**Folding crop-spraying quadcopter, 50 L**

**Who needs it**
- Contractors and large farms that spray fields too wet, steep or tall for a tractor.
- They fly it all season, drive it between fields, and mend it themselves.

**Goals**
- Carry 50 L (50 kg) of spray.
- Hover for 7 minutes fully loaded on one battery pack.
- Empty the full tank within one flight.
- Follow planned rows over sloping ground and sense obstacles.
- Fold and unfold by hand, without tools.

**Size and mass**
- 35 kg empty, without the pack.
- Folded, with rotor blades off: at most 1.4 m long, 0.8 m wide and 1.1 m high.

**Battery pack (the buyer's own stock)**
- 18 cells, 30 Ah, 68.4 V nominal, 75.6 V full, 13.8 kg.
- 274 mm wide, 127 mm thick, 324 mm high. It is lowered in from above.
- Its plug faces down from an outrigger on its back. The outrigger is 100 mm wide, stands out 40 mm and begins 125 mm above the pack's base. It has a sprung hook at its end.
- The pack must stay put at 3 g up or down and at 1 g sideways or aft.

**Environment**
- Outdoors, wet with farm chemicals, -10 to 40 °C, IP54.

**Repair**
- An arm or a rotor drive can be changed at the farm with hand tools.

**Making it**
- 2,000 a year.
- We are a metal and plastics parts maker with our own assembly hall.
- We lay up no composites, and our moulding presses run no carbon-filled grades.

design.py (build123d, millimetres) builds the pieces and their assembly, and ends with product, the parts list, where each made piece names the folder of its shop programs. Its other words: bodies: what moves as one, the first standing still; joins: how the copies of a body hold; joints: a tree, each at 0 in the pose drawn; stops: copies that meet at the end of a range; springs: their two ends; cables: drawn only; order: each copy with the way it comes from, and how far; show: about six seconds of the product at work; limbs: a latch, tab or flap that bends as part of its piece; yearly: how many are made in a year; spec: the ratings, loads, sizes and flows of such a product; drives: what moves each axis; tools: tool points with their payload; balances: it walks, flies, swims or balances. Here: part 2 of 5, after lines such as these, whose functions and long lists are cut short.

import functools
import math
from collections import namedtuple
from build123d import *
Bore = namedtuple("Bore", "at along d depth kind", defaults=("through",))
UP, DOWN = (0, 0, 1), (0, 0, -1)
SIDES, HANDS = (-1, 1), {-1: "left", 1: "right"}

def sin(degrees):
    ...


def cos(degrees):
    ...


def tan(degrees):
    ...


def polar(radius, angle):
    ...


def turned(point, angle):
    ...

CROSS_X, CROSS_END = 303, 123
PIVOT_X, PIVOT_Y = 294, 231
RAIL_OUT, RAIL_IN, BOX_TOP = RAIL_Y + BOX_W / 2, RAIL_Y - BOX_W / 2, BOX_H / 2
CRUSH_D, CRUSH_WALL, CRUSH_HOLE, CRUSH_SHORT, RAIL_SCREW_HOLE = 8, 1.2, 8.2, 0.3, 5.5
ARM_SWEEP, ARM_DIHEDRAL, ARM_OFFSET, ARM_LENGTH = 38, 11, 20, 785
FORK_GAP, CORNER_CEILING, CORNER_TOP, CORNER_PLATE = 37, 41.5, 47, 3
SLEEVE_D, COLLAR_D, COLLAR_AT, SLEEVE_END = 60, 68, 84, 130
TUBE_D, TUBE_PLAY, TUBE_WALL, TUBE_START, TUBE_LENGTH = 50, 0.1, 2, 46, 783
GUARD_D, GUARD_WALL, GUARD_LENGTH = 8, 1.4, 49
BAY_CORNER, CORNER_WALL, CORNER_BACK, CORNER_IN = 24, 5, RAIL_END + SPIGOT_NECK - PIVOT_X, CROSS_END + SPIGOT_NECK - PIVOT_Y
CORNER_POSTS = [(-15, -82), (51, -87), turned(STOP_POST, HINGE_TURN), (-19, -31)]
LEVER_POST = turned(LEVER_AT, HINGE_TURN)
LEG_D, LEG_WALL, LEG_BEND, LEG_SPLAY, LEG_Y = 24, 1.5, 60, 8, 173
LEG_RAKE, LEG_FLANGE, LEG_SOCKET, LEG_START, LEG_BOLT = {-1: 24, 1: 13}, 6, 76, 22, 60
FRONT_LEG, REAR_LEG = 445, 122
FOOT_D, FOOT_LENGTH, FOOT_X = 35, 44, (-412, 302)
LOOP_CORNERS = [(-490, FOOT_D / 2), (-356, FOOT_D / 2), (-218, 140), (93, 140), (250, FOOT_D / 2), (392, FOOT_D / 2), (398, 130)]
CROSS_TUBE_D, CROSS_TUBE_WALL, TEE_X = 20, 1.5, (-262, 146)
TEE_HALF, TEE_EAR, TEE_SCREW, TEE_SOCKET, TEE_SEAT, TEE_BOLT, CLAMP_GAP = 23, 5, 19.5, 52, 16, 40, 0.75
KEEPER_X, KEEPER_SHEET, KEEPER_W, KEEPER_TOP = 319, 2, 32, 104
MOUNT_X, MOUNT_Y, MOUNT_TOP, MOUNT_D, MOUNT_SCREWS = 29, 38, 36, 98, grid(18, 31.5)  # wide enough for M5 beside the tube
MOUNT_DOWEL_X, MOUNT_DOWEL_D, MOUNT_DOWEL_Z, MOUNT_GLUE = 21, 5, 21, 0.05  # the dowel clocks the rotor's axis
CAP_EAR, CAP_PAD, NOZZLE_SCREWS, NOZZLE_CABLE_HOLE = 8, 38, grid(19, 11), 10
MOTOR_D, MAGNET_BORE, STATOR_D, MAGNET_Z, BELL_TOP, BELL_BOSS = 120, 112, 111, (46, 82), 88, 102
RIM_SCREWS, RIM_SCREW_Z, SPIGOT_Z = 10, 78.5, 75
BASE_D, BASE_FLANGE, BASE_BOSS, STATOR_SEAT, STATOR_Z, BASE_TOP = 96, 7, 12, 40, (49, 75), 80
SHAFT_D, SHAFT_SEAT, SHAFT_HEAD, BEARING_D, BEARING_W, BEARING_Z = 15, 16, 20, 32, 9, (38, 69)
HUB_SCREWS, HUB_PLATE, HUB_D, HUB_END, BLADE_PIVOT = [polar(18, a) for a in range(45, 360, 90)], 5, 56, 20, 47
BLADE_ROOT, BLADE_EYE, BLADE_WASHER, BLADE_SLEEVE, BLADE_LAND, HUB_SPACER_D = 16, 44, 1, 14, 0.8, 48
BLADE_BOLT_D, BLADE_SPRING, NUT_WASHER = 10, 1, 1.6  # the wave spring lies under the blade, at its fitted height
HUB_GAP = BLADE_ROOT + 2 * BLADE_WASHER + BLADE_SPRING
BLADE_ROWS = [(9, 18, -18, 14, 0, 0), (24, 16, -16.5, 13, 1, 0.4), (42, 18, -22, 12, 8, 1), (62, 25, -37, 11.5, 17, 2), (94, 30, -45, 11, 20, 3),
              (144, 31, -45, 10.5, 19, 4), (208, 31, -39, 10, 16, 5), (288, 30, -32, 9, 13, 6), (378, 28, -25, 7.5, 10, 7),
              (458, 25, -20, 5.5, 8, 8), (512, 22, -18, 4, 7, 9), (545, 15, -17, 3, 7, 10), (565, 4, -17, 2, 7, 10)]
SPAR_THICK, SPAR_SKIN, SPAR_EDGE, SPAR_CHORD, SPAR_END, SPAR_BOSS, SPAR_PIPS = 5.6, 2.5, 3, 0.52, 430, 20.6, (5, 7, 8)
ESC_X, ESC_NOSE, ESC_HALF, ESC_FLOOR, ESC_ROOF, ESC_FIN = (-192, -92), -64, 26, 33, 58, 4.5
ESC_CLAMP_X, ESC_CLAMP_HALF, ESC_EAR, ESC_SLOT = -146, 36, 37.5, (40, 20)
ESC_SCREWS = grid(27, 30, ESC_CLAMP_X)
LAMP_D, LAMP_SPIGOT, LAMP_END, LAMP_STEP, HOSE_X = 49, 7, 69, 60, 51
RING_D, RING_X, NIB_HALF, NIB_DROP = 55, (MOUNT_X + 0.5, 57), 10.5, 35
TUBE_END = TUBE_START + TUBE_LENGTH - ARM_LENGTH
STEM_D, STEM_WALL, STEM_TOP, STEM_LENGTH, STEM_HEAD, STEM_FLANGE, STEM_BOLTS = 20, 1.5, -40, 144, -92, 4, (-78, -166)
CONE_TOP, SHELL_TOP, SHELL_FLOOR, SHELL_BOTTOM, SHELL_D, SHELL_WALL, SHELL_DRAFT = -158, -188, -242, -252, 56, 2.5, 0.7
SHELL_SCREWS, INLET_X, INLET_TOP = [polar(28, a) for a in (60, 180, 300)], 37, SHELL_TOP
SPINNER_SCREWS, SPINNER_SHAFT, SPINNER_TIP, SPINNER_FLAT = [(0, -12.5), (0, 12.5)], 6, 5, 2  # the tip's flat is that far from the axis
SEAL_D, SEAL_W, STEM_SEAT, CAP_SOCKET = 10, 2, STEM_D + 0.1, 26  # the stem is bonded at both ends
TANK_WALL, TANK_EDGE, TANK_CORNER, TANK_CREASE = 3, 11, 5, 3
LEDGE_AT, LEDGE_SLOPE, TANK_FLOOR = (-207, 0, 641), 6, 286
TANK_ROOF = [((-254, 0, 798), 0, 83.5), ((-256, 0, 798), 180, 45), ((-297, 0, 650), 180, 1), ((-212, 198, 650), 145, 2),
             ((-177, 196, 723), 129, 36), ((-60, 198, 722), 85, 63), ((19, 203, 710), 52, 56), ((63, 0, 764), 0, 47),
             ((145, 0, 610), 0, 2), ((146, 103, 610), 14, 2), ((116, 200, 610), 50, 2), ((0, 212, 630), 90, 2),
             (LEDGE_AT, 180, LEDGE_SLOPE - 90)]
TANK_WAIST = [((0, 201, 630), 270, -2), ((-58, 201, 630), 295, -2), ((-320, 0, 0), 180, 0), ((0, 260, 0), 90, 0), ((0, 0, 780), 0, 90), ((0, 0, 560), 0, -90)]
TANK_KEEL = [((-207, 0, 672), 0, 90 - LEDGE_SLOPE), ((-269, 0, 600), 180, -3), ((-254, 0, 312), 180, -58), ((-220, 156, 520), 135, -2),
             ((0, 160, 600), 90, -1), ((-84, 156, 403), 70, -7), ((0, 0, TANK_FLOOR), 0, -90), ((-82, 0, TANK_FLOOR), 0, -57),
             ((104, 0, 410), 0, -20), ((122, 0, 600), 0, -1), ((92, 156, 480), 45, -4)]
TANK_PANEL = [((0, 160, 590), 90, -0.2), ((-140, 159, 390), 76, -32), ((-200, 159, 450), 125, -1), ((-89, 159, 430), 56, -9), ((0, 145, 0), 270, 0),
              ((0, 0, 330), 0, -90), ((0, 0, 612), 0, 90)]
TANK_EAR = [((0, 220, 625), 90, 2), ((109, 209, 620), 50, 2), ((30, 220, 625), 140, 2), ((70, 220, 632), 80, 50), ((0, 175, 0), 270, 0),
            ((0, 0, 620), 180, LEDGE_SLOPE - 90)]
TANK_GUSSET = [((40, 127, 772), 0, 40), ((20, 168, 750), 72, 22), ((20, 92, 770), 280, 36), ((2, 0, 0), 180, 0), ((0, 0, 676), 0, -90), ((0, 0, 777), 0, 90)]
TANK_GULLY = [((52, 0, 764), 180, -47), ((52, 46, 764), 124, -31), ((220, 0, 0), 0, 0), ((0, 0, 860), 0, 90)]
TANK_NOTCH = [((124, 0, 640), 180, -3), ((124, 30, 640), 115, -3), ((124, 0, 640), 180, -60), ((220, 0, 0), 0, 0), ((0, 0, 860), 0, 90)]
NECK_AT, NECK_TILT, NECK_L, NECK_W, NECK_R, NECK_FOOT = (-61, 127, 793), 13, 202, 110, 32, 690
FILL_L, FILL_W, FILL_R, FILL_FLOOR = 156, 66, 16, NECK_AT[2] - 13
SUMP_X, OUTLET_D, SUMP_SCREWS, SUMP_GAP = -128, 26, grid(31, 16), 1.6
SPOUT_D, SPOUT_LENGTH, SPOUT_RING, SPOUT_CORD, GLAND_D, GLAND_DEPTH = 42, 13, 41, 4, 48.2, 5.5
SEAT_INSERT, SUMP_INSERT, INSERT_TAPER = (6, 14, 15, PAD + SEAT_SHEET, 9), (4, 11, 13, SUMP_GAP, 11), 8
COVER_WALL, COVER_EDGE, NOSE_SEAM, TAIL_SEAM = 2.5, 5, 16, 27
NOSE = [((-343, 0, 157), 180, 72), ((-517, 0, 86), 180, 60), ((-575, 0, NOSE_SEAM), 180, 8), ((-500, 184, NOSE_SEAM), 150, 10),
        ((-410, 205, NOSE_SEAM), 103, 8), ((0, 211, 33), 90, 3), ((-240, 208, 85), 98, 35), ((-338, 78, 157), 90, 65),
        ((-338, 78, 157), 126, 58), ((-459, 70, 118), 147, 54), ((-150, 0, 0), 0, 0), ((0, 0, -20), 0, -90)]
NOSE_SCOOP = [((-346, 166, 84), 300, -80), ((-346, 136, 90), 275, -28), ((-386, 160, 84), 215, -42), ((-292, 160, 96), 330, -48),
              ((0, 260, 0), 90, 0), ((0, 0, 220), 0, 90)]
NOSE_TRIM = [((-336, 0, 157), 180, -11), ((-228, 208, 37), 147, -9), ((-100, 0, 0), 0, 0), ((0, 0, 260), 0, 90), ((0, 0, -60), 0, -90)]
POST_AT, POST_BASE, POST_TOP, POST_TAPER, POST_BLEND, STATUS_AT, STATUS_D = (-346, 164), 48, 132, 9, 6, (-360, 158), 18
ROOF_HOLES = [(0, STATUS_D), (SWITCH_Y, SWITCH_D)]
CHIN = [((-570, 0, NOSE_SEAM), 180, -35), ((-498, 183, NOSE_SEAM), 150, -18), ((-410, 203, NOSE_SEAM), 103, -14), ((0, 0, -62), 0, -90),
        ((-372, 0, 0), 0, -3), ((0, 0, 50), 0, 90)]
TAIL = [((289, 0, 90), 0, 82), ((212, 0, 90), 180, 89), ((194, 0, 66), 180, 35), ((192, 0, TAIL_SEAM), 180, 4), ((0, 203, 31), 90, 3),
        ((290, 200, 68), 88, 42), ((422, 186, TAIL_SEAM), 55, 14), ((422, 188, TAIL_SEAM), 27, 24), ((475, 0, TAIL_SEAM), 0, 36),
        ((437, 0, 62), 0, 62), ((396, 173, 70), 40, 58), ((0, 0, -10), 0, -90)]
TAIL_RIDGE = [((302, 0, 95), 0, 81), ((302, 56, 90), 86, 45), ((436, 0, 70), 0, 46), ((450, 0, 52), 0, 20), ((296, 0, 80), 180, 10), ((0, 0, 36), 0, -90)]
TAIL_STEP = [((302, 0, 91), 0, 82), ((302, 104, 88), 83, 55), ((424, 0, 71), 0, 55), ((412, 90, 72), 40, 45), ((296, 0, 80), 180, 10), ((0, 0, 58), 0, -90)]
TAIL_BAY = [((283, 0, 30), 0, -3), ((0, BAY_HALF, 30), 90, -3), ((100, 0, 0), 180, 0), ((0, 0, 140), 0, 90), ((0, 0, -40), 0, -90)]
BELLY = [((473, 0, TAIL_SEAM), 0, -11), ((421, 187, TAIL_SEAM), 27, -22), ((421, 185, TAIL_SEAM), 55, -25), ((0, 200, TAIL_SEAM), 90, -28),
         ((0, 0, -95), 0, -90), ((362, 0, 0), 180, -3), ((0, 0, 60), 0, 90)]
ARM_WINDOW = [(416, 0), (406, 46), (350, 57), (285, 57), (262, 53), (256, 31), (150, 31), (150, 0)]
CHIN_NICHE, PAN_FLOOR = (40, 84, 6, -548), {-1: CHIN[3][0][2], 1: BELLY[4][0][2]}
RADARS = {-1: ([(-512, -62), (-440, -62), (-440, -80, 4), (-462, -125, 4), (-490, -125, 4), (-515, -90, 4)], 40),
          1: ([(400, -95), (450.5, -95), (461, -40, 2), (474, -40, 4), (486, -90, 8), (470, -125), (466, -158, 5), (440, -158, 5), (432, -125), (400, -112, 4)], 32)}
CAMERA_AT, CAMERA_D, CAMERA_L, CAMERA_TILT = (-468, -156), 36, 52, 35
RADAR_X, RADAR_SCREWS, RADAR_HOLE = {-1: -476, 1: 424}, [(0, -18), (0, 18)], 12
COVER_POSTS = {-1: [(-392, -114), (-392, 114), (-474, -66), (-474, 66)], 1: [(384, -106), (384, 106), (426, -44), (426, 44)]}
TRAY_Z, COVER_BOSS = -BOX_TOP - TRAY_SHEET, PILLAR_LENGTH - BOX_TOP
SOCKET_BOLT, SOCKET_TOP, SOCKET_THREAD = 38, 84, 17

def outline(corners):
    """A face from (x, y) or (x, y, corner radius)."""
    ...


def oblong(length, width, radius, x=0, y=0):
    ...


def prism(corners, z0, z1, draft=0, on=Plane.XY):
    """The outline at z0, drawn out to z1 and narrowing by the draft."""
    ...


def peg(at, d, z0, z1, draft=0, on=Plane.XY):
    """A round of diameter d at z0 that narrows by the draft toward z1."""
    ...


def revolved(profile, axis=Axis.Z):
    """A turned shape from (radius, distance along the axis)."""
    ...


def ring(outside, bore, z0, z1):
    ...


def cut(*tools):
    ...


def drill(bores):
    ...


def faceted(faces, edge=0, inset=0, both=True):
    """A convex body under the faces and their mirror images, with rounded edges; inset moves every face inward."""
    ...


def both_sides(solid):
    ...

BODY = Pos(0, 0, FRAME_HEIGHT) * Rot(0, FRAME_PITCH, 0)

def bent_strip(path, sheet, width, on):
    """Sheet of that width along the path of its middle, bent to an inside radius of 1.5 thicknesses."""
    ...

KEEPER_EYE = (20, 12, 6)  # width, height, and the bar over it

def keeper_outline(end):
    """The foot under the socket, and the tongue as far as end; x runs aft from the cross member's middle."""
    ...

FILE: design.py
def make_battery_keeper():
    """Bolted down with the socket; the hook on the pack's outrigger snaps into its eye."""
    x, half, top = KEEPER_X - CROSS_X + KEEPER_SHEET / 2, KEEPER_SHEET / 2, KEEPER_TOP - BOX_TOP
    width, height, bar = KEEPER_EYE
    with BuildPart() as keeper:
        add([prism(keeper_outline(12), 0, KEEPER_SHEET), bent_strip([(0, half), (x, half), (x, top)], KEEPER_SHEET, KEEPER_W, Plane.XZ)])
        cut(prism(oblong(width, height, 2, 0, top - bar - height / 2), x - 3, x + 3, on=Plane.YZ))
        cut(*[peg((0, i * SOCKET_BOLT), RAIL_SCREW_HOLE, -1, KEEPER_SHEET + 1) for i in SIDES])
    return keeper.part


# Landing gear. The loop lies in a plane parallel to the frame's x axis, splayed outward

def on_loop(x, z):
    """A point given over the floor, in the loop's plane."""
    at = (BODY.inverse() * Pos(x, 0, z)).position
    return Vector(at.X, (at.Z + CORNER_TOP) / cos(LEG_SPLAY))


def on_leg(end, distance):
    return Vector(end * (PIVOT_X + distance * sin(LEG_RAKE[end])), -distance * cos(LEG_RAKE[end]))


LOOP_PATH = [on_leg(-1, LEG_START), on_leg(-1, FRONT_LEG), *[on_loop(*c) for c in LOOP_CORNERS], on_leg(1, REAR_LEG), on_leg(1, LEG_START)]


def tee_at(end):
    """Where the cross tube meets the loop, and the loop's direction there."""
    a, b = LOOP_CORNERS[1:3] if end < 0 else LOOP_CORNERS[3:5]
    x = TEE_X[end > 0]
    return on_loop(x, a[1] + (b[1] - a[1]) * (x - a[0]) / (b[0] - a[0])), (on_loop(*b) - on_loop(*a)).normalized()


def tee_skew(end):
    return math.degrees(math.asin(abs(tee_at(end)[1].Y) * sin(LEG_SPLAY)))


def cross_tube_half(end):
    return LEG_Y - tee_at(end)[0].Y * sin(LEG_SPLAY) - TEE_SEAT


LOOP_BORES = [Bore(tuple(on_leg(end, LEG_BOLT) + Vector(0, 0, LEG_D / 2)), DOWN, 5.5, LEG_D + 1) for end in SIDES]


def make_landing_loop():
    with BuildPart() as loop:
        with BuildLine() as centre:
            FilletPolyline(*LOOP_PATH, radius=LEG_BEND)
        with BuildSketch(Plane(LOOP_PATH[0], z_dir=LOOP_PATH[1] - LOOP_PATH[0])):
            Circle(LEG_D / 2)
            Circle(LEG_D / 2 - LEG_WALL, mode=Mode.SUBTRACT)
        sweep(path=centre.wire())
        drill(LOOP_BORES)
    return loop.part


def leg_axis(end, hand):
    """The leg's line in the corner's coordinates: z runs down the tube, y is square to the loop."""
    rake = LEG_RAKE[end]
    along = Vector(sin(rake), cos(rake) * sin(LEG_SPLAY), hand * cos(rake) * cos(LEG_SPLAY))
    square = Vector(0, cos(LEG_SPLAY), -hand * sin(LEG_SPLAY))
    return Plane((0, LEG_Y - PIVOT_Y, hand * CORNER_TOP), x_dir=square.cross(along), z_dir=along)


LEG_FOOTPRINT = [(-27, -19, 8), (-27, -95, BAY_CORNER - 1), (64, -99, 9), (58, -52, 9), (39, -32, 9)]
LEG_BOLT_PAD = 18.5


def leg_socket_bores(end, hand):
    axis = leg_axis(end, hand)
    return [Bore(tuple(axis.from_local_coords((0, 0, LEG_SOCKET))), tuple(-axis.z_dir), LEG_D + 0.5, LEG_SOCKET - LEG_START + 1, "blind"),
            Bore(tuple(axis.from_local_coords((0, LEG_BOLT_PAD, LEG_BOLT))), tuple(-axis.y_dir), 5.5, 2 * LEG_BOLT_PAD + 1),
            *[Bore((*at, hand * CORNER_TOP), (0, 0, hand), 6.6, LEG_FLANGE + 1) for at in (*CORNER_POSTS, LEVER_POST)]]


def leg_core(end, hand):
    return peg((0, 0), LEG_D - 0.8, -12, LEG_SOCKET + 1, 0.6, leg_axis(end, hand))


def make_leg_socket(end, hand, machined=True):
    """Drawn from the die along the leg, so the flange's rim leans that way."""
    axis, face = leg_axis(end, hand), Plane.XY.offset(hand * CORNER_TOP)
    shift = axis.z_dir * (LEG_FLANGE / abs(axis.z_dir.Z))
    with BuildPart() as socket:
        with BuildSketch(face):
            add(outline(LEG_FOOTPRINT))
        with BuildSketch(Plane(face.origin + shift)):
            offset(outline(LEG_FOOTPRINT), -0.5)
        loft(ruled=True)
        add(peg((0, 0), 35.5, -12, LEG_SOCKET, 1, axis))
        # a web fore and aft, and a rib each side that seats the cross bolt
        add(prism(oblong(11, 2 * (LEG_BOLT_PAD + (LEG_BOLT + 7) * tan(1.1)), 2), -12, LEG_BOLT + 8, 1.1, axis))
        with BuildSketch(axis.offset(-14)):
            RectangleRounded(66, 6, 1.5)
        with BuildSketch(axis.offset(LEG_SOCKET - 8)):
            RectangleRounded(32, 3.6, 1.5)
        loft(ruled=True)
        split(bisect_by=face, keep=Keep.TOP if hand > 0 else Keep.BOTTOM)
        cut(leg_core(end, hand))
        if machined:
            drill(leg_socket_bores(end, hand))
    return socket.part


def make_foot():
    r, half = FOOT_D / 2, FOOT_LENGTH / 2
    with BuildPart() as foot:
        add(revolved([(LEG_D / 2 - 0.2, -half), (r - 2, -half), (r, 3 - half), (r, half - 3), (r - 2, half), (LEG_D / 2 - 0.2, half)]))
    return foot.part


def saddle(skew):
    """Half a clamp round the leg, which lies along x when skew is 0."""
    r = LEG_D / 2
    with BuildPart() as half:
        add(revolved([(0, -TEE_HALF), (r + 4, 3 - TEE_HALF), (r + 4, TEE_HALF - 3), (0, TEE_HALF)], Axis.X))
        split(bisect_by=Plane.XY.offset(CLAMP_GAP), keep=Keep.TOP)
        add(prism(oblong(16, 2 * TEE_SCREW + 13, 5), CLAMP_GAP, TEE_EAR, 8))
    return Rot(0, -skew, 0) * half.part


def saddle_seat(skew):
    return Rot(0, 90 - skew, 0) * peg((0, 0), LEG_D, -60, 60)


def tee_bores(skew, socket):
    ears = Plane(Rot(0, -skew, 0))
    screws = [Bore(tuple(ears.from_local_coords((0, i * (TEE_SCREW + 1), TEE_EAR))), tuple(-ears.z_dir), 4.5, TEE_EAR + 1) for i in SIDES]
    return screws + [Bore((0, -TEE_PAD, TEE_BOLT), (0, 1, 0), 4.5, 2 * TEE_PAD + 1)] * socket


TEE_PAD = 14


def tee_core(skew):
    return peg((0, 0), CROSS_TUBE_D + 1, TEE_SOCKET + 1, 8, 0.5) - Rot(0, 90 - skew, 0) * peg((0, 0), LEG_D + 5.6, -60, 60)


def make_tee(end, machined=True):
    skew = tee_skew(end)
    with BuildPart() as tee:
        add(saddle(skew))
        add([peg((0, 0), 27.6, 6, TEE_SOCKET, 0.7), prism(oblong(8, 2 * TEE_PAD + 0.8, 1.5), 3, TEE_BOLT + 7, 0.6)])
        cut(saddle_seat(skew), tee_core(skew))
        if machined:
            drill(tee_bores(skew, True))
    return tee.part


def make_tee_cap(machined=True):
    with BuildPart() as cap:
        add(saddle(0))
        cut(saddle_seat(0))
        if machined:
            drill(tee_bores(0, False))
    return cap.part


def cross_tube_bores(end):
    return [Bore((0, -CROSS_TUBE_D / 2, i * (cross_tube_half(end) - TEE_BOLT + TEE_SEAT)), (0, 1, 0), 4.5, CROSS_TUBE_D + 1) for i in SIDES]


def make_cross_tube(end):
    with BuildPart() as tube:
        add(ring(CROSS_TUBE_D, CROSS_TUBE_D - 2 * CROSS_TUBE_WALL, -cross_tube_half(end), cross_tube_half(end)))
        drill(cross_tube_bores(end))
    return tube.part


# Tank

NECK = Plane(NECK_AT, x_dir=(1, 0, 0), z_dir=(0, sin(NECK_TILT), cos(NECK_TILT)))
NECKS = [Pos(NECK_AT[0], side * NECK_AT[1], NECK_AT[2]) * Rot(-side * NECK_TILT, 0, 0) for side in SIDES]
FILL_OPENING = oblong(FILL_L, FILL_W, FILL_R, *NECK_AT[:2])


@functools.cache
def tank_body(inset):
    with BuildPart() as neck:
        add(prism(oblong(NECK_L + 8 - 2 * inset, NECK_W + 6 - 2 * inset, NECK_R + 4 - inset, *NECK_AT[:2]), NECK_FOOT, NECK_AT[2] + 30, 2))
        split(bisect_by=NECK.offset(-inset), keep=Keep.BOTTOM)
        fillet(neck.faces().filter_by(NECK).edges(), 6 - inset)
    with BuildPart() as tank:
        add(faceted(TANK_ROOF, TANK_EDGE, inset))
        cut(*both_sides(faceted(TANK_WAIST, 8, -inset, both=False)))
        fillet(tank.edges(Select.NEW), TANK_CORNER - inset)
        for body in (faceted(TANK_KEEL, TANK_EDGE, inset), both_sides(neck.part.solid())):
            add(body)
            fillet(tank.edges(Select.NEW), TANK_CREASE + inset)
        for faces, edge in ((TANK_EAR, TANK_EDGE - 1), (TANK_GUSSET, 8), (TANK_PANEL, 6)):
            add(both_sides(faceted(faces, edge, inset, both=False)))
        for hollow in (TANK_GULLY, TANK_NOTCH):
            cut(faceted(hollow, 8, -inset))
            fillet(tank.edges(Select.NEW), TANK_CORNER - inset)
    return tank.part.solid()


def insert_stem(insert, coat=0):
    """What of an insert stands in the tank, with a coat of plastic over it."""
    r, top = insert[1] / 2 + coat / cos(INSERT_TAPER), insert[2] + coat
    flank = lambda z: (r - z * tan(INSERT_TAPER), z)
    return revolved([(0, 0), *([(r + 1, 0), (r + 1, coat - 0.4), flank(coat + 1.2)] if coat else [flank(0)]), (*flank(top), *[coat] * bool(coat)), (0, top)])


def spout(inset):
    """The outlet's neck; the mould forms the outside, on which the O-ring seals."""
    r, root, end = SPOUT_D / 2 - inset, TANK_FLOOR + inset, TANK_FLOOR - SPOUT_LENGTH + inset
    flange = SPOUT_D / 2 + 2.5
    return Pos(SUMP_X, 0, 0) * revolved([(0, end), (r - SPOUT_LENGTH * tan(1), end, 5 - inset), (r, root, 1.5 + inset),
                                         (flange, root), (flange, root + 2), (0, root + 2)])


def tank_form(inset):
    """Pins in the mould form blind pockets for the inserts, so that no screw passes the wall."""
    return tank_body(inset) + spout(inset) - [place * insert_stem(insert, inset) for insert, place in TANK_INSERTS]


def make_tank(machined=True):
    with BuildPart() as tank:
        add(tank_form(0))
        cut(tank_form(TANK_WALL))
        if machined:
            cut(*both_sides(prism(FILL_OPENING, FILL_FLOOR, NECK_AT[2] + 20)))
            drill([OUTLET_BORE])
    return tank.part


def make_tank_insert(insert):
    d, _, depth, collar, outside = insert
    with BuildPart() as nut:
        add([insert_stem(insert), peg((0, 0), outside, -collar, 0)])
        cut(peg((0, 0), d, -collar - 1, depth - 1.5))
    return nut.part


# Covers, in the frame's coordinates

def arm_window(end):
    return prism([(end * x, z) for x, z in ARM_WINDOW], -260, 260, on=Plane.XZ)


@functools.cache
def nose_body(inset):
    with BuildPart() as nose:
        add(faceted(NOSE, COVER_EDGE, inset))
        cut(*both_sides(faceted(NOSE_SCOOP, 6, -inset, both=False)))
        with BuildPart() as post:
            add(peg(POST_AT, POST_BASE - 2 * inset, 72, POST_TOP - inset, POST_TAPER))
            fillet(post.edges().sort_by(Axis.Z)[-1], 4 - inset)
        add(both_sides(post.part.solid()))
        fillet(nose.edges(Select.NEW), POST_BLEND + inset)
        add([peg((STATUS_AT[0], y), d + 12 - 2 * inset, 135, STATUS_AT[1] - inset, 3) for y, d in ROOF_HOLES])
    return nose.part.solid()


@functools.cache
def tail_body(inset):
    with BuildPart() as tail:
        add(faceted(TAIL, COVER_EDGE, inset))
        add([faceted(faces, COVER_EDGE, inset) for faces in (TAIL_STEP, TAIL_RIDGE)])
        cut(faceted(TAIL_BAY, 10, -inset))
    return tail.part.solid()


def cover_bosses(end, outer):
    """Bosses that hang from the roof, with their holes for the inserts."""
    bosses = [peg(at, 10.4, COVER_BOSS, 150, -0.6) & outer(COVER_WALL / 2) for at in COVER_POSTS[end]]
    holes = [(peg(at, 6, COVER_BOSS - 1, COVER_BOSS + 10) + peg(at, 6, COVER_BOSS + 10, 150, 0.6)) & outer(COVER_WALL) for at in COVER_POSTS[end]]
    return [boss - hole for boss, hole in zip(bosses, holes)]


def make_front_cover():
    with BuildPart() as cover:
        add(nose_body(0))
        cut(nose_body(COVER_WALL))
        split(bisect_by=Plane.XY.offset(NOSE_SEAM), keep=Keep.TOP)
        cut(faceted(NOSE_TRIM), arm_window(-1))
        add(cover_bosses(-1, nose_body))
        cut(*[peg((STATUS_AT[0], y), d, STATUS_AT[1] - COVER_WALL - 1, STATUS_AT[1] + 1) for y, d in ROOF_HOLES])
    return cover.part


def socket_notch():
    return prism(oblong(100, 110, 8, CROSS_X - 30), TAIL_SEAM - 1, 110, -2)


def make_rear_cover():
    with BuildPart() as cover:
        add(tail_body(0))
        cut(tail_body(COVER_WALL))
        split(bisect_by=Plane.XY.offset(TAIL_SEAM), keep=Keep.TOP)
        cut(arm_window(1), socket_notch())
        add(cover_bosses(1, tail_body))
    return cover.part


@functools.cache
def pan_body(end, inset):
    """The belly, or the chin with its niche; the screws go up into wells."""
    with BuildPart() as pan:
        add(faceted(CHIN if end < 0 else BELLY, COVER_EDGE, inset))
        cut(*[peg(at, 12 + 2 * inset, TRAY_Z - COVER_WALL + inset, -110, -2) for at in COVER_POSTS[end]])
        if end < 0:
            length, width, radius, x = CHIN_NICHE
            cut(prism(oblong(length + 2 * inset, width + 2 * inset, radius + inset, x), inset, -70, -3))
    return pan.part.solid()


def pan_notch(end):
    """Room for the tray, the arm's root and its lever."""
    notch = prism([(end * x, z) for x, z in [(418, 70), (406, TRAY_Z - 2), (300, TRAY_Z - 2), (300, 70)]], -260, 260, on=Plane.XZ)
    return notch - [peg(at, 20, TRAY_Z - 3, TRAY_Z + 1) for at in COVER_POSTS[end]]


def make_pan(end):
    with BuildPart() as pan:
        add(pan_body(end, 0))
        cut(pan_body(end, COVER_WALL))
        split(bisect_by=Plane.XY.offset(NOSE_SEAM if end < 0 else TAIL_SEAM), keep=Keep.BOTTOM)
        cut(pan_notch(end), *[peg(at, 5.5, TRAY_Z + 1, TRAY_Z - 4) for at in COVER_POSTS[end]])
        cut(*[peg((RADAR_X[end] + x, y), d, PAN_FLOOR[end] - 1, PAN_FLOOR[end] + COVER_WALL + 1)
              for (x, y), d in [((0, 0), RADAR_HOLE), *[(at, 4.5) for at in RADAR_SCREWS]]])
    return pan.part


def make_chin_cover():
    return make_pan(-1)


def make_belly_cover():
    return make_pan(1)


def make_radar(end):
    """A sealed unit, screwed on from inside the pan; its socket lies between the screws."""
    side, half = RADARS[end]
    floor = PAN_FLOOR[end]
    with BuildPart() as radar:
        add(prism(side, -half, half, on=Plane.XZ))
        for way in SIDES:  # it narrows downward
            split(bisect_by=Plane((0, way * half, floor - 20), z_dir=(0, way * cos(15), -sin(15))), keep=Keep.BOTTOM)
        cut(peg((RADAR_X[end], 0), 8, floor + 1, floor - 6), *[peg((RADAR_X[end] + x, y), 4, floor + 1, floor - 8) for x, y in RADAR_SCREWS])
    return radar.part


def make_camera():
    """Hangs in a yoke under the front radar, and looks forward and down."""
    (x, z), r, half = CAMERA_AT, CAMERA_D / 2, CAMERA_L / 2
    top = min(corner[1] for corner in RADARS[-1][0])
    with BuildPart() as camera:
        add(Pos(x, 0, z) * Rot(0, 180 - CAMERA_TILT, 0) * revolved([(0, -half), (r, -half, 6), (r, half - 10), (r - 5, half - 8), (r - 5, half), (r - 8, half),
                                                                    (r - 9, half - 2), (0, half - 2)], Axis.X))
        add([prism([(x - 18, top), (x + 4, top), (x + 7, z - 6, 5), (x - 7, z - 6, 5)], way * (r - 2), way * (r + 3), on=Plane.XZ) for way in SIDES])
    return camera.part


# Blades, about their bolt; hand 1 turns anticlockwise as seen from above

def aerofoil_share(row):
    """0 at the oval neck, 1 where the section is all aerofoil."""
    return (1 + math.tanh((row[0] - 46) / 14)) / 2


def blade_point(row, share, side=0):
    """The point at that share of the chord, on the camber line or on the upper (1) or lower (-1) face."""
    x, lead, trail, thick, pitch, rise = row
    chord, aerofoil = lead - trail, aerofoil_share(row)
    half = (thick - BLADE_LAND) / 2 * math.sqrt(share) * (3.5 * aerofoil * (1 - share) ** 2 + 2 * (1 - aerofoil) * math.sqrt(1 - share))
    y, z = turned((lead - share * chord, aerofoil * 0.14 * chord * share * (1 - share) + side * half), pitch)
    return Vector(x, y, z + rise + side * BLADE_LAND / 2 * math.sqrt(share))


def blade_sections(steps=2):
    """The rows, and a smooth run of sections between each two."""
    ends = [[2 * a - b for a, b in zip(*two)] for two in (BLADE_ROWS[:2], BLADE_ROWS[:-3:-1])]
    rows = [ends[0], *BLADE_ROWS, ends[1]]
    blend = lambda a, b, c, d, t: b + t * (c - a + t * (2 * a - 5 * b + 4 * c - d + t * (3 * (b - c) + d - a))) / 2
    return [*[[blend(*values, j / steps) for values in zip(*rows[k:k + 4])] for k in range(len(BLADE_ROWS) - 1) for j in range(steps)], BLADE_ROWS[-1]]


BLADE_BORE, BLADE_FLAT = BLADE_SLEEVE + 0.2, BLADE_EYE / 2 - 0.4  # the flat takes the gate


@functools.cache
def blade_form():
    """The solid eye bears twice the 6 kN that the blade pulls at 3200 rpm."""
    shares = [0, 0.025, 0.1, 0.22, 0.37, 0.53, 0.69, 0.85, 1]
    with BuildPart() as blade:
        sections = []
        for row in blade_sections():
            points = [blade_point(row, s, 1) for s in shares[::-1]] + [blade_point(row, s, -1) for s in shares[1:]]
            skin = Edge.make_spline(points, parameters=list(range(len(points))))
            breaks = [0, 0.06, 0.14, 0.22, 0.3, 0.38, 0.45, 0.55, 0.64, 0.76, 0.9, 1]
            sections.append(Wire([*[skin.trim(a, b) for a, b in zip(breaks, breaks[1:])], Edge.make_line(points[-1], points[0])]))
        add(Solid.make_loft(sections))
        r, half = BLADE_EYE / 2, BLADE_ROOT / 2
        add(revolved([(0, -half), (r - 0.3, -half, 5), (r, 0), (r - 0.3, half, 5), (0, half)]))
        cut(peg((0, 0), BLADE_BORE, -BLADE_ROOT, BLADE_ROOT))
        split(bisect_by=Plane.YZ.offset(-BLADE_FLAT), keep=Keep.TOP)
    return blade.part


def spar_edges(row):
    """The nose, middle and tail of the spar's oval, on the camber line."""
    first, aerofoil = SPAR_EDGE / (row[1] - row[2]), aerofoil_share(row)
    last = (1 - aerofoil) * (1 - first) + aerofoil * SPAR_CHORD
    return [blade_point(row, share) for share in (first, (first + last) / 2, last)]


def spar_rows():
    return [row for row in blade_sections() if row[0] < SPAR_END]


@functools.cache
def spar_form():
    """With the stub of its gate; its boss and pips run on through the blade's faces."""
    with BuildPart() as spar:
        for row in spar_rows():
            nose, middle, tail = spar_edges(row)
            with BuildSketch(Plane(middle, x_dir=nose - tail, z_dir=(1, 0, 0))):
                Ellipse((nose - tail).length / 2, min(SPAR_THICK - 0.4, row[3] - 2 * SPAR_SKIN) / 2)
        loft(ruled=True)
        for way in SIDES:
            add([peg((0, 0), BLADE_EYE - 2 * SPAR_EDGE, 0, way * SPAR_THICK / 2, 3), peg((0, 0), SPAR_BOSS, 0, way * (BLADE_ROOT / 2 + 1), 1)])
            pips = [spar_edges(BLADE_ROWS[k])[1] for k in SPAR_PIPS]
            add([peg((at.X, at.Y), 3.2, at.Z, at.Z + way * 7, 3) for at in pips])
        split(bisect_by=Plane.YZ.offset(SPAR_EDGE - BLADE_FLAT - 0.1), keep=Keep.TOP)
    return spar.part


def make_blade_spar(hand):
    """The first shot; its boss and pips hold it in the blade's mould."""
    with BuildPart() as spar:
        add(spar_form() & blade_form())
        split(bisect_by=Plane.YZ.offset(SPAR_EDGE - BLADE_FLAT), keep=Keep.TOP)
        if hand < 0:
            mirror(about=Plane.XZ, mode=Mode.REPLACE)
    return spar.part


def make_blade(hand):
    """Moulded over the hot spar, so that the two fuse and no wall is thick enough to leave a void."""
    with BuildPart() as blade:
        add(blade_form())
        cut(spar_form())
        if hand < 0:
            mirror(about=Plane.XZ, mode=Mode.REPLACE)
    return blade.part


# Arm tip: mount, motor, hub, speed controller and lamp

def tube_seat(grow=0, x0=-220, x1=60):
    return peg((0, 0), TUBE_D - TUBE_PLAY + 2 * grow, x0, x1, on=Plane.YZ)


def make_arm_tube():
    """Roll-wrapped carbon, ground, cut and drilled by the tube maker."""
    with BuildPart() as tube:
        add(peg((0, 0), TUBE_D - TUBE_PLAY, TUBE_START, TUBE_START + TUBE_LENGTH, on=Plane.YZ))
        cut(peg((0, 0), TUBE_D - 2 * TUBE_WALL, 0, 900, on=Plane.YZ))
        cut(peg((COLLAR_AT, 0), GUARD_D + 0.1, -30, 30), peg((ARM_LENGTH, 0), NOZZLE_CABLE_HOLE, -30, 0),
            peg((ARM_LENGTH + MOUNT_DOWEL_X, 0), MOUNT_DOWEL_D + 0.05, 0, 30), Pos(ARM_LENGTH, 0, 0) * esc_slot(0))
    return tube.part

def esc_slot(grow):
    length, width = ESC_SLOT
    return prism(oblong(length + 2 * grow, width + 2 * grow, width / 2 + grow - 0.1, ESC_CLAMP_X), 0, 30)


def make_slot_grommet():
    """A channel that covers the cut carbon all round the slot."""
    wall = tube_seat() - tube_seat(-TUBE_WALL)
    with BuildPart() as grommet:
        add((esc_slot(1.2) & tube_seat(1.2)) - tube_seat(-TUBE_WALL - 1.2))
        cut(wall - esc_slot(0), esc_slot(-1.5))
    return grommet.part


MOUNT_FLANGE, MOUNT_FLAT = MOUNT_TOP - 5, MOUNT_D / 2 - 0.4  # the flat takes the gate
MOUNT_BORES = [*[Bore((*at, MOUNT_TOP), DOWN, 5.5, MOUNT_TOP + 1) for at in MOUNT_SCREWS],
               Bore((MOUNT_DOWEL_X, 0, MOUNT_TOP), DOWN, MOUNT_DOWEL_D - 0.02, MOUNT_TOP - MOUNT_DOWEL_Z, "reamed")]


def mount_pockets():
    with BuildPart() as pockets:
        add(prism(oblong(2 * MOUNT_X - 7, 2 * MOUNT_Y - 7, 12), MOUNT_TOP + 1, 5, 1.5))
        add(prism(oblong(34, 20, 0, 10 - MOUNT_D / 2), MOUNT_TOP + 1, 28.6, 3))
        cut(tube_seat(3.5), peg((0, 0), BEARING_D + 3, 20, MOUNT_TOP + 2, 2), *[peg(at, 11, MOUNT_TOP + 2, 4, -1.5) for at in MOUNT_SCREWS])
        cut(prism(oblong(16, 9, 0, MOUNT_DOWEL_X), MOUNT_TOP + 2, 20, -2))
        add([*[peg(at, 4.9, MOUNT_TOP + 1, 0, 0.6) for at in MOUNT_SCREWS], peg((MOUNT_DOWEL_X, 0), 4.4, MOUNT_TOP + 1, MOUNT_DOWEL_Z, 1.5)])
    return pockets.part


def make_motor_mount(machined=True):
    """Mount and cap close metal to metal, and are bonded to the tube."""
    with BuildPart() as mount:
        add([prism(oblong(2 * MOUNT_X, 2 * MOUNT_Y, 12), MOUNT_FLANGE, 0, 1.5), peg((0, 0), MOUNT_D, MOUNT_FLANGE, MOUNT_TOP, 3)])
        cut(tube_seat(MOUNT_GLUE), mount_pockets(), prism(oblong(4, 20, 0, MOUNT_FLAT + 2), MOUNT_FLANGE - 1, MOUNT_TOP + 1))
        # the pilot centres the motor and holds its lower bearing; the phase leads pass through the notch beside it
        add(peg((0, 0), BEARING_D - 0.1, MOUNT_TOP, BEARING_Z[0] - 0.1, 3))
        cut(peg((0, 0), 26, BEARING_Z[0], 29, 3))
        if machined:
            drill(MOUNT_BORES)
    return mount.part


CAP_BORES = [*[Bore((*at, -CAP_EAR), UP, 5.5, CAP_EAR + 1) for at in MOUNT_SCREWS], *[Bore((*at, -CAP_PAD), UP, 4, 9, "tapped blind") for at in NOZZLE_SCREWS]]


def lower_clamp(x, half, bands, ear_x, gap):
    """Half a sleeve under the tube, with a raised band at each pair of screws."""
    r = TUBE_D / 2
    steps = [c for i in SIDES for c in [(r + 3.5, x + i * ear_x - 7.5), (r + bands, x + i * ear_x - 6), (r + bands, x + i * ear_x + 6),
                                        (r + 3.5, x + i * ear_x + 7.5)]]
    with BuildPart() as clamp:
        add(revolved([(0, x - half), (r + 3.5, x - half + 1), *steps, (r + 3.5, x + half - 1), (0, x + half)], Axis.X))
        split(bisect_by=Plane.XY.offset(-gap), keep=Keep.BOTTOM)
    return clamp.part


def make_mount_cap(machined=True):
    with BuildPart() as cap:
        add(lower_clamp(0, MOUNT_X, 4.5, MOUNT_SCREWS[-1][0], 0))
        add(prism(oblong(2 * MOUNT_X - 5, 2 * MOUNT_Y - 1, 7), 0, -CAP_EAR, 3))
        add(prism(oblong(49, 33, 5.5), -14, -CAP_PAD, 2))
        pocket = prism(oblong(41.5, 25.5, 0), -CAP_PAD - 1, -20, 2) - [tube_seat(3.5), *[peg(at, 7.6, -CAP_PAD - 2, -19, -1.5) for at in NOZZLE_SCREWS]]
        cut(tube_seat(MOUNT_GLUE), pocket, peg((0, 0), NOZZLE_CABLE_HOLE, -30, -20, 3), *[peg(at, 9.4, -CAP_EAR, -30, -2) for at in MOUNT_SCREWS])
        if machined:
            drill(CAP_BORES)
    return cap.part


BASE_LIP, BASE_SHOULDER, BASE_STOCK = BEARING_Z[1] + BEARING_W, 45, 0.5
BASE_BORES = [Bore((*at, MOUNT_TOP + BASE_BOSS), DOWN, 5, BASE_BOSS + 1, "tapped") for at in MOUNT_SCREWS]
BASE_VENTS = [polar(31, a) for a in range(0, 360, 90)]


def base_vents():
    return [peg(at, 14, MOUNT_TOP + BASE_FLANGE + 1, MOUNT_TOP - 2, 4) for at in BASE_VENTS]


def make_motor_base(machined=True):
    """Both bearings lie in one bore; the rotor's lift pulls them up against the lip."""
    top, seat, bore = MOUNT_TOP + BASE_FLANGE, STATOR_SEAT / 2, BEARING_D / 2
    with BuildPart() as base:
        add(revolved([(bore - 0.3, MOUNT_TOP - BASE_STOCK), (BASE_D / 2, MOUNT_TOP - BASE_STOCK), (BASE_D / 2 - 0.3, top), (BASE_SHOULDER / 2 + 0.3, top, 1.5),
                      (BASE_SHOULDER / 2, STATOR_Z[0] + 0.4), (seat + 0.9, STATOR_Z[0] + 0.4), (seat + 0.3, BASE_TOP), (14, BASE_TOP),
                      (14.1, BASE_LIP - 0.4), (bore - 1.1, BASE_LIP - 0.4)]))
        add([peg(at, 10.4, top, MOUNT_TOP + BASE_BOSS, 3) for at in MOUNT_SCREWS])
        cut(*base_vents(), *[peg(at, 3.9, MOUNT_TOP + BASE_BOSS + 1, MOUNT_TOP - 1, 1.2) for at in MOUNT_SCREWS])
        if machined:
            cut(revolved([(0, 30), (60, 30), (60, MOUNT_TOP), (bore + 0.5, MOUNT_TOP), (bore, MOUNT_TOP + 0.5), (bore, BASE_LIP), (0, BASE_LIP)]))
            cut(revolved([(seat, STATOR_Z[0]), (30, STATOR_Z[0]), (30, BASE_TOP + 1), (seat - 2, BASE_TOP + 1), (seat, BASE_TOP - 1)]))
            drill(BASE_BORES)
    return base.part


SPACER_D, SPACER_BORE, SPACER_LENGTH = 31.8, 28, BEARING_Z[1] - BEARING_Z[0] - BEARING_W
SHAFT_SPACER_D, SHAFT_SPACER_BORE = 20, 15.4


def make_bearing_spacer(outside, bore):
    with BuildPart() as spacer:
        add(ring(outside, bore, 0, SPACER_LENGTH))
    return spacer.part


def make_stator():
    """36 wound teeth on a spoked carrier."""
    low, high = STATOR_Z
    with BuildPart() as stator:
        with BuildSketch(Plane.XY.offset(low + 2)):
            Circle(STATOR_D / 2)
            Circle(39, mode=Mode.SUBTRACT)
            with PolarLocations(STATOR_D / 2, 36):
                Rectangle(5, 2.4, mode=Mode.SUBTRACT)
        extrude(amount=high - low - 4)
        add([revolved([(42, low - 1.5, 2), (52, low - 1.5, 2), (52, high + 1.5, 2), (42, high + 1.5, 2)]), ring(46, STATOR_SEAT + 0.04, low, high)])
        with Locations((0, 0, (low + high) / 2)):
            with PolarLocations(31, 6, 30):
                Box(18, 3, 14)
    return stator.part


def rim_bores(across, d, depth, kind="through"):
    angles = [(k + 0.5) * 360 / RIM_SCREWS for k in range(RIM_SCREWS)]
    return [Bore((*polar(across / 2, a), RIM_SCREW_Z), (*polar(-1, a), 0), d, depth, kind) for a in angles]


def make_magnet_ring():
    """42 magnets bonded in a steel band."""
    with BuildPart() as band:
        add(ring(MOTOR_D, MAGNET_BORE + 4, *MAGNET_Z))
        add(ring(MAGNET_BORE + 5, MAGNET_BORE, STATOR_Z[0] + 1, STATOR_Z[1] - 1))
        drill(rim_bores(MOTOR_D, 3.4, 3))
    return band.part


BELL_SPIGOT, BELL_NOSE, BELL_HUB, BELL_STOCK = MAGNET_BORE + 3.94, 19.8, 26.5, 0.4
BELL_VENTS = [polar(50, a) for a in range(15, 360, 30)]
BELL_BORES = [*[Bore((*at, BELL_BOSS), DOWN, 5, BELL_BOSS - 84, "tapped") for at in HUB_SCREWS], *rim_bores(BELL_SPIGOT, 3, 5, "tapped")]


def bell_room():
    """Over the motor base the nose swells into a hub, which the four screw bosses tie to the outer wall."""
    with BuildPart() as room:
        add(revolved([(BELL_NOSE / 2, 70), (54.4, 70), (53.7, 82), (51, BELL_TOP - 3), (22.5, BELL_TOP - 3, 1.5), (22, BELL_BOSS - 5, 2.5),
                      (BELL_HUB / 2 + 0.6, BELL_BOSS - 5, 3), (BELL_HUB / 2, BASE_TOP + 3.5, 1.5), (BELL_NOSE / 2 + 0.3, BASE_TOP + 0.5, 1.5)]))
        cut(*[peg(at, 11, 85, BELL_BOSS, -2) for at in HUB_SCREWS])
        cut(*[Rot(0, 0, a) * prism(oblong(34, 2.4, 0, 39), 82, BELL_BOSS, -3) for a in range(0, 360, 60)])
    return room.part


def make_motor_bell(machined=True):
    rim, nose = MAGNET_Z[1], BASE_LIP
    with BuildPart() as bell:
        add(revolved([(SHAFT_SEAT / 2 - 1, nose - 0.5), (20, nose - 0.5), (20, SPIGOT_Z), (BELL_SPIGOT / 2 + 0.2, SPIGOT_Z),
                      (BELL_SPIGOT / 2 + 0.45, rim - BELL_STOCK),
                      (MOTOR_D / 2, rim - BELL_STOCK), (MOTOR_D / 2 - 0.2, rim + 2.5), (54.5, BELL_TOP), (26.5, BELL_TOP, 1.5), (26, BELL_BOSS),
                      (SHAFT_SEAT / 2 + 0.5, BELL_BOSS), (SHAFT_SEAT / 2 - 0.3, BELL_BOSS - 1.4)]))
        cut(bell_room(), *[peg(at, 6, BELL_TOP + 1, 80, 4) for at in BELL_VENTS], *[peg(at, 3.9, BELL_BOSS + 1, BELL_TOP - 4, 1.2) for at in HUB_SCREWS])
        if machined:
            cut(ring(MOTOR_D + 4, BELL_SPIGOT, 70, rim), peg((0, 0), 30, 70, nose), peg((0, 0), SHAFT_SEAT, 70, BELL_BOSS + 1))
            drill(BELL_BORES)
    return bell.part


# The shaft is bonded into the bell with retaining compound, so the casting has no hoop stress; its screw clamps bell and inner rings under its head
SHAFT_END, SHAFT_BOND = BEARING_Z[0] + 0.5, 0.03
SHAFT = [(0, BELL_BOSS + 4), (SHAFT_HEAD / 2 - 0.6, BELL_BOSS + 4), (SHAFT_HEAD / 2 - 0.1, BELL_BOSS + 3.5), (SHAFT_HEAD / 2 - 0.1, BELL_BOSS),
         ((SHAFT_SEAT - SHAFT_BOND) / 2, BELL_BOSS), ((SHAFT_SEAT - SHAFT_BOND) / 2, BASE_TOP + 3), (SHAFT_D / 2, BASE_LIP + 1),
         (SHAFT_D / 2, SHAFT_END + 0.5), (SHAFT_D / 2 - 0.5, SHAFT_END), (0, SHAFT_END)]
SHAFT_BORE = Bore((0, 0, SHAFT_END), UP, 6, 13, "tapped blind")


def make_motor_shaft():
    with BuildPart() as shaft:
        add(revolved(SHAFT))
        drill([SHAFT_BORE])
    return shaft.part


HUB_OUTLINE = [(i * x, i * y, r) for i in SIDES for x, y, r in [(BLADE_PIVOT + HUB_END, -HUB_END, 19), (BLADE_PIVOT + HUB_END, HUB_END, 19),
                                                                (32, HUB_END, 10), (19, HUB_D / 2 - 2, 10), (-19, HUB_D / 2 - 2, 10), (-32, HUB_END, 10)]]
HUB_HOLES = [((0, 0), SHAFT_HEAD), *[(at, 5.5) for at in HUB_SCREWS], *[((i * BLADE_PIVOT, 0), BLADE_BOLT_D - 0.8) for i in SIDES]]
HUB_BORES = [Bore((i * BLADE_PIVOT, 0, HUB_PLATE), DOWN, BLADE_BOLT_D, HUB_PLATE + 1, "reamed") for i in SIDES]


def make_hub_plate():
    with BuildPart() as plate:
        add(prism(HUB_OUTLINE, 0, HUB_PLATE))
        cut(*[peg(at, d, -1, HUB_PLATE + 1) for at, d in HUB_HOLES])
        drill(HUB_BORES)
    return plate.part


def make_hub_spacer():
    with BuildPart() as spacer:
        add(peg((0, 0), HUB_SPACER_D, 0, HUB_GAP, 1.5))
        cut(peg((0, 0), HUB_SPACER_D - 8, HUB_GAP + 1, -1, 3) - [peg(at, 12, HUB_GAP + 2, -2, -2) for at in HUB_SCREWS])
        cut(*[peg(at, 6.8, HUB_GAP + 1, -1, 1.8) for at in HUB_SCREWS])
    return spacer.part


SLEEVE_BORE, SLEEVE_LENGTH = BLADE_BOLT_D + 0.2, HUB_GAP


def make_blade_sleeve():
    """The bolt clamps it solid between the plates; the wave spring alone sets the blade's friction."""
    with BuildPart() as sleeve:
        add(ring(BLADE_SLEEVE, SLEEVE_BORE, 0, SLEEVE_LENGTH))
    return sleeve.part


ESC_MID, ESC_LENGTH = sum(ESC_X) / 2, ESC_X[1] - ESC_X[0]
ESC_BASE_BORES = [Bore((*at, ESC_FLOOR), DOWN, 4.5, ESC_FLOOR) for at in ESC_SCREWS]
ESC_COVER_BORES = [Bore((*at, ESC_FLOOR), UP, 4, 9, "tapped") for at in ESC_SCREWS]
ESC_CLAMP_BORES = [Bore((*at, -7), UP, 4.5, 7) for at in ESC_SCREWS]
ESC_DUCT = oblong(ESC_NOSE - ESC_X[1] + 10, 40, 5, (ESC_NOSE + ESC_X[1] - 10) / 2)


def esc_cable_hole():
    return prism(oblong(ESC_SLOT[0] + 5, ESC_SLOT[1] + 5, 11, ESC_CLAMP_X), ESC_FLOOR + 1, 10, 3)


def esc_base_pins():
    return [peg(at, 4.3, ESC_FLOOR + 1, CLAMP_GAP, 0.6) for at in ESC_SCREWS]


def make_esc_base(machined=True):
    floor = ESC_FLOOR - 3.5
    with BuildPart() as base:
        add([prism(oblong(ESC_LENGTH, 2 * ESC_HALF + 6, 7, ESC_MID), ESC_FLOOR, floor, 3), prism(ESC_DUCT, ESC_FLOOR, floor, 3)])
        add(prism(oblong(2 * ESC_CLAMP_HALF, 2 * ESC_HALF + 5, 4, ESC_CLAMP_X), floor, CLAMP_GAP, 1.5))
        add([peg(at, 11.5, ESC_FLOOR, CLAMP_GAP, 1.5) for at in ESC_SCREWS])
        cut(tube_seat(), esc_cable_hole(), prism(oblong(2 * ESC_CLAMP_HALF - 7, 2 * ESC_HALF - 3, 3, ESC_CLAMP_X), ESC_FLOOR + 1, 12, 2) - tube_seat(3))
        cut(*esc_base_pins())
        if machined:
            drill(ESC_BASE_BORES)
    return base.part


def esc_room():
    duct = ESC_NOSE - ESC_X[1]
    return [prism(oblong(ESC_LENGTH - 5, 2 * ESC_HALF - 1, 4.5, ESC_MID), ESC_FLOOR - 1, ESC_ROOF - 2.5, 2),
            prism(oblong(duct + 8, 35, 2.5, ESC_NOSE - duct / 2 - 6.5), ESC_FLOOR - 1, ESC_ROOF - 9, 2),
            prism(oblong(16, 20, 0, ESC_NOSE), ESC_FLOOR - 1, ESC_FLOOR + 7, 3)]


def make_esc_cover(machined=True):
    with BuildPart() as cover:
        add([prism(oblong(ESC_LENGTH, 2 * ESC_HALF + 4, 7, ESC_MID), ESC_FLOOR, ESC_ROOF, 2), prism(ESC_DUCT, ESC_FLOOR, ESC_ROOF - 6.5, 2)])
        add([peg(at, 11.5, ESC_FLOOR, ESC_FLOOR + 8, 2) for at in ESC_SCREWS])
        add([prism(oblong(2.4, 48, 1, ESC_X[0] + x), ESC_ROOF, ESC_ROOF + ESC_FIN, 3) for x in range(13, 66, 6)])
        add(prism(oblong(4.5, 46, 1.5, ESC_X[0] + 5.5), ESC_ROOF, ESC_ROOF + ESC_FIN + 2, 3))
        add([prism(oblong(3.5, 46, 1, x), ESC_ROOF, ESC_ROOF + 5, 3) for x in (-120, -112, -101)])
        add([prism(oblong(4, 45, 1.5, x), ESC_FLOOR, ESC_ROOF - 3, 2) for x in (-82, -72)])
        cut(*esc_room())
        if machined:
            drill(ESC_COVER_BORES)
    return cover.part


def make_esc_clamp(machined=True):
    with BuildPart() as clamp:
        add(lower_clamp(ESC_CLAMP_X, ESC_CLAMP_HALF, 5, ESC_SCREWS[-1][0] - ESC_CLAMP_X, CLAMP_GAP))
        add([prism(oblong(13, 2 * ESC_EAR, 5, x), -CLAMP_GAP, -7, 3) for x, y in ESC_SCREWS if y > 0])
        cut(tube_seat(), *[peg(at, 8.4, -7, -30, -2) for at in ESC_SCREWS])
        if machined:
            drill(ESC_CLAMP_BORES)
    return clamp.part


def make_esc_board():
    """The board with its switches against the roof, and its capacitors underneath."""
    roof = ESC_ROOF - 2.55
    with BuildPart() as board:
        add([prism(oblong(86, 44, 3, ESC_MID), roof - 5, roof - 3.4),
             *[prism(oblong(11, 14, 0, ESC_MID + x, y), roof - 3.4, roof) for x in range(-35, 36, 14) for y in (-11, 11)]])
        add([peg((y, roof - 9.9), 10, ESC_X[0] + 8, ESC_X[0] + 33, on=Plane.YZ) for y in (-16, 16)])
        add(prism(oblong(12, 26, 0, ESC_X[1] - 16), roof - 5, roof - 13))
    return board.part


def make_esc_potting():
    """Poured into the upturned cover, over the board and the ends of its leads."""
    with BuildPart() as potting:
        add(esc_room()[:2])
        split(bisect_by=Plane.XY.offset(ESC_FLOOR + 7.2), keep=Keep.TOP)
        cut(make_esc_board())
    return potting.part


LAMP_R, LAMP_MOUTH = TUBE_D / 2 - TUBE_WALL - 0.1, TUBE_END - LAMP_SPIGOT


def lamp_room():
    r, mouth = LAMP_R - 2.3, LAMP_MOUTH - 1
    with BuildPart() as room:
        add(revolved([(0, mouth), (r, mouth), (r - 0.5, LAMP_STEP), (17, LAMP_STEP), (16.8, LAMP_END - 5), (11, LAMP_END - 2.3), (0, LAMP_END - 2.2)], Axis.X))
        add(prism([(mouth, -8.4), (HOSE_X + 7, -6.8, 6), (HOSE_X + 7, 6.8, 6), (mouth, 8.4)], -15, -40))
    return room.part


def make_lamp_lens():
    """A clear plug in the tube's end; on the rear arms the hose leaves through its nib."""
    r, rim = LAMP_R, LAMP_D / 2
    with BuildPart() as lens:
        add(revolved([(0, LAMP_MOUTH), (r - 0.15, LAMP_MOUTH), (r, TUBE_END), (rim, TUBE_END), (rim - 0.05, TUBE_END + 2), (r - 0.1, TUBE_END + 2),
                      (r - 0.5, LAMP_STEP + 2.3, 2), (19.3, LAMP_STEP + 2.3), (19, LAMP_END - 3.2), (11.5, LAMP_END), (0, LAMP_END)], Axis.X))
        add(prism(oblong(2 * NIB_HALF, NIB_DROP - 16, 1, 0, -NIB_DROP / 2 - 8), TUBE_END, HOSE_X + 9.3, 4, Plane.YZ))
        add([peg(polar(15, a), 5.5, LAMP_END - 2.6, LAMP_END, 15, Plane.YZ) for a in range(0, 360, 60)])  # a lens for each diode
        cut(lamp_room())
    return lens.part


def ring_notch():
    return prism(oblong(2 * NIB_HALF + 1, 20, 0, 0, -TUBE_D / 2), TUBE_END - 0.5, RING_X[1] + 1, -1, Plane.YZ)


def ring_bore():
    return peg((0, 0), TUBE_D + 0.3, RING_X[0], RING_X[1], 0.6, Plane.YZ)


def make_lamp_ring():
    """Guards the cut end of the carbon, and the lens."""
    with BuildPart() as guard:
        add(peg((0, 0), RING_D, *RING_X, 0.6, Plane.YZ))
        cut(ring_bore(), ring_notch())
    return guard.part


def make_lamp_board():
    with BuildPart() as board:
        add(peg((0, 0), 38, LAMP_STEP - 1.65, LAMP_STEP - 0.05, on=Plane.YZ))
        add([peg(polar(13.5, a), 5, LAMP_STEP - 0.05, LAMP_STEP + 3, on=Plane.YZ) for a in range(0, 360, 60)])
    return board.part


# Atomizer

def stem_bore(z, half):
    return Bore((0, -half, z), (0, 1, 0), 3.4, 2 * half + 1)


STEM_PLATE, STEM_PAD = (49, 33, 5.5), 13.8


def head_core():
    return peg((0, 0), STEM_D - 0.5, STEM_HEAD - 1, 1 - CAP_PAD, 0.6)


HEAD_BORES = [Bore((0, 0, STEM_HEAD), UP, STEM_SEAT, STEM_TOP - STEM_HEAD + 0.6, "reamed blind"), stem_bore(STEM_BOLTS[0], STEM_PAD)]


def make_stem_head(machined=True):
    under = -CAP_PAD - STEM_FLANGE
    with BuildPart() as head:
        add(prism(oblong(*STEM_PLATE), -CAP_PAD, under, 2))
        add([peg((0, 0), 26.5, under, STEM_HEAD, 0.6), prism(oblong(6.5, 2 * STEM_PAD + 0.8, 1.5), under, STEM_BOLTS[0] - 6, 0.6)])
        cut(head_core(), *[peg(at, 4.8, under - 1, 1 - CAP_PAD, 1.5) for at in NOZZLE_SCREWS])
        if machined:
            drill(HEAD_BORES)
    return head.part


STEM_BORES = [stem_bore(z, STEM_D / 2) for z in STEM_BOLTS]


def make_stem():
    with BuildPart() as stem:
        add(ring(STEM_D, STEM_D - 2 * STEM_WALL, STEM_TOP - STEM_LENGTH, STEM_TOP))
        drill(STEM_BORES)
    return stem.part


CONE_R, CONE_PAD = SHELL_D / 2 - 1.3, 13.5


CONE_BORES = [Bore((0, 0, CONE_TOP), DOWN, STEM_SEAT, CAP_SOCKET + 1, "reamed"), stem_bore(STEM_BOLTS[1], CONE_PAD)]


def cone_room():
    """The stem's socket runs on down inside the cone."""
    r, end = CONE_R - SHELL_WALL, CONE_TOP - CAP_SOCKET
    return revolved([(0, SHELL_TOP - 1), (r, SHELL_TOP - 1), (r - 0.1, SHELL_TOP + 3), (STEM_D / 2 + 2.7, CONE_TOP - 15.5, 0.6), (STEM_D / 2 + 2.5, end),
                     (STEM_D / 2 - 0.3, end), (STEM_D / 2 - 0.55, CONE_TOP + 1), (0, CONE_TOP + 1)])


def make_atomizer_cap(machined=True):
    r = CONE_R
    with BuildPart() as cap:
        add(revolved([(0, SHELL_TOP), (r, SHELL_TOP), (r - 0.1, SHELL_TOP + 4), (13.2, CONE_TOP - 12.5), (13, CONE_TOP), (0, CONE_TOP)]))
        add([peg(at, 9, SHELL_TOP, SHELL_TOP + 4, 2) for at in SHELL_SCREWS])
        add(prism(oblong(8, 2 * CONE_PAD + 0.2, 1.5), CONE_TOP - 15, CONE_TOP - 2, 0.6))
        # a tongue fills the shell's opening beside the inlet, just under the valve's hexagon
        add(prism(oblong(6.7, 12.2, 0, INLET_X - 9.25), SHELL_TOP, SHELL_TOP - 3, 1)
            - [peg((INLET_X, 0), 15, SHELL_TOP + 1, SHELL_TOP - 4, -1), peg((INLET_X, 0), 20, SHELL_TOP + 1, SHELL_TOP - 0.3)])
        cut(cone_room(), *[peg(at, 6.2, SHELL_TOP + 4, CONE_TOP, -2) for at in SHELL_SCREWS])
        cut(*[peg(at, 3.4, SHELL_TOP + 5, SHELL_TOP - 1, 1) for at in SHELL_SCREWS])
        if machined:
            drill(CONE_BORES)
    return cap.part


def keyhole(inset):
    """The plan of the atomizer's lower end: its round, and the liquid's channel beside it."""
    inset += (SHELL_TOP - SHELL_BOTTOM) * tan(SHELL_DRAFT)
    with BuildSketch() as plan:
        Circle(SHELL_D / 2 - inset)
        with Locations((INLET_X - 9, 0)):
            SlotOverall(36 - 2 * inset, 18 - 2 * inset)
    return plan.sketch.face()


SHELL_BORES = [Bore((INLET_X, 0, INLET_TOP), DOWN, 10, 10, "tapped"), *[Bore((*at, SHELL_TOP), DOWN, 3, 8, "tapped blind") for at in SHELL_SCREWS],
               *[Bore((*at, SHELL_FLOOR), DOWN, 3.4, SHELL_FLOOR - SHELL_BOTTOM + 1) for at in SPINNER_SCREWS]]
SHELL_CORE_DRAFT = 1.3


def shell_chamber():
    """Under the floor: the liquid's chamber, round the tubes that keep it off the shaft and the motor's screws."""
    with BuildPart() as chamber:
        add(Solid.extrude_taper(Pos(0, 0, SHELL_BOTTOM - 1) * keyhole(SHELL_WALL), (0, 0, SHELL_FLOOR - SHELL_BOTTOM - 2), 3.5))
        cut(peg((0, 0), 13.6, SHELL_FLOOR, SHELL_BOTTOM - 2, 9), *[peg(at, 7.8, SHELL_FLOOR, SHELL_BOTTOM - 2, 3.5) for at in SPINNER_SCREWS])
    return chamber.part


def make_atomizer_shell(machined=True):
    """The motor's heat sink: its face is bedded on the floor, the ribs stand in the downwash, and the liquid washes channel and chamber."""
    with BuildPart() as shell:
        add(peg((0, 0), SHELL_D, SHELL_TOP, SHELL_BOTTOM, SHELL_DRAFT))
        add(prism(oblong(36, 18, 8.9, INLET_X - 9), INLET_TOP, SHELL_BOTTOM, SHELL_DRAFT))
        add([peg(at, 8.4, SHELL_TOP, SHELL_TOP - 13, 2) for at in SHELL_SCREWS])
        add([Rot(0, 0, a) * prism(oblong(6, 3.4, 0, SHELL_D / 2 + 0.7), SHELL_TOP, SHELL_BOTTOM + 3, SHELL_DRAFT) for a in range(36, 330, 24)])
        cut(peg((0, 0), SHELL_D - 2 * SHELL_WALL, SHELL_TOP + 1, SHELL_FLOOR, SHELL_CORE_DRAFT), shell_chamber())
        cut(peg((INLET_X, 0), 8.4, INLET_TOP + 1, SHELL_FLOOR - 4, 1.1))
        cut(prism(oblong(10.5, 13, 0, INLET_X - 10.75), INLET_TOP + 1, SHELL_FLOOR, SHELL_CORE_DRAFT) - peg((INLET_X, 0), 14.2, INLET_TOP + 2,
                                                                                                            SHELL_FLOOR - 1, -SHELL_CORE_DRAFT))
        cut(peg((0, 0), SPINNER_SHAFT + 2.4, SHELL_FLOOR + 1, SHELL_BOTTOM - 1, 3), peg((0, 0), SEAL_D - 0.2, SHELL_FLOOR + 1, SHELL_FLOOR - SEAL_W))
        if machined:
            drill(SHELL_BORES)
    return shell.part


FLOOR_HOLE, FLOOR_DEPTH = 15.5, 5
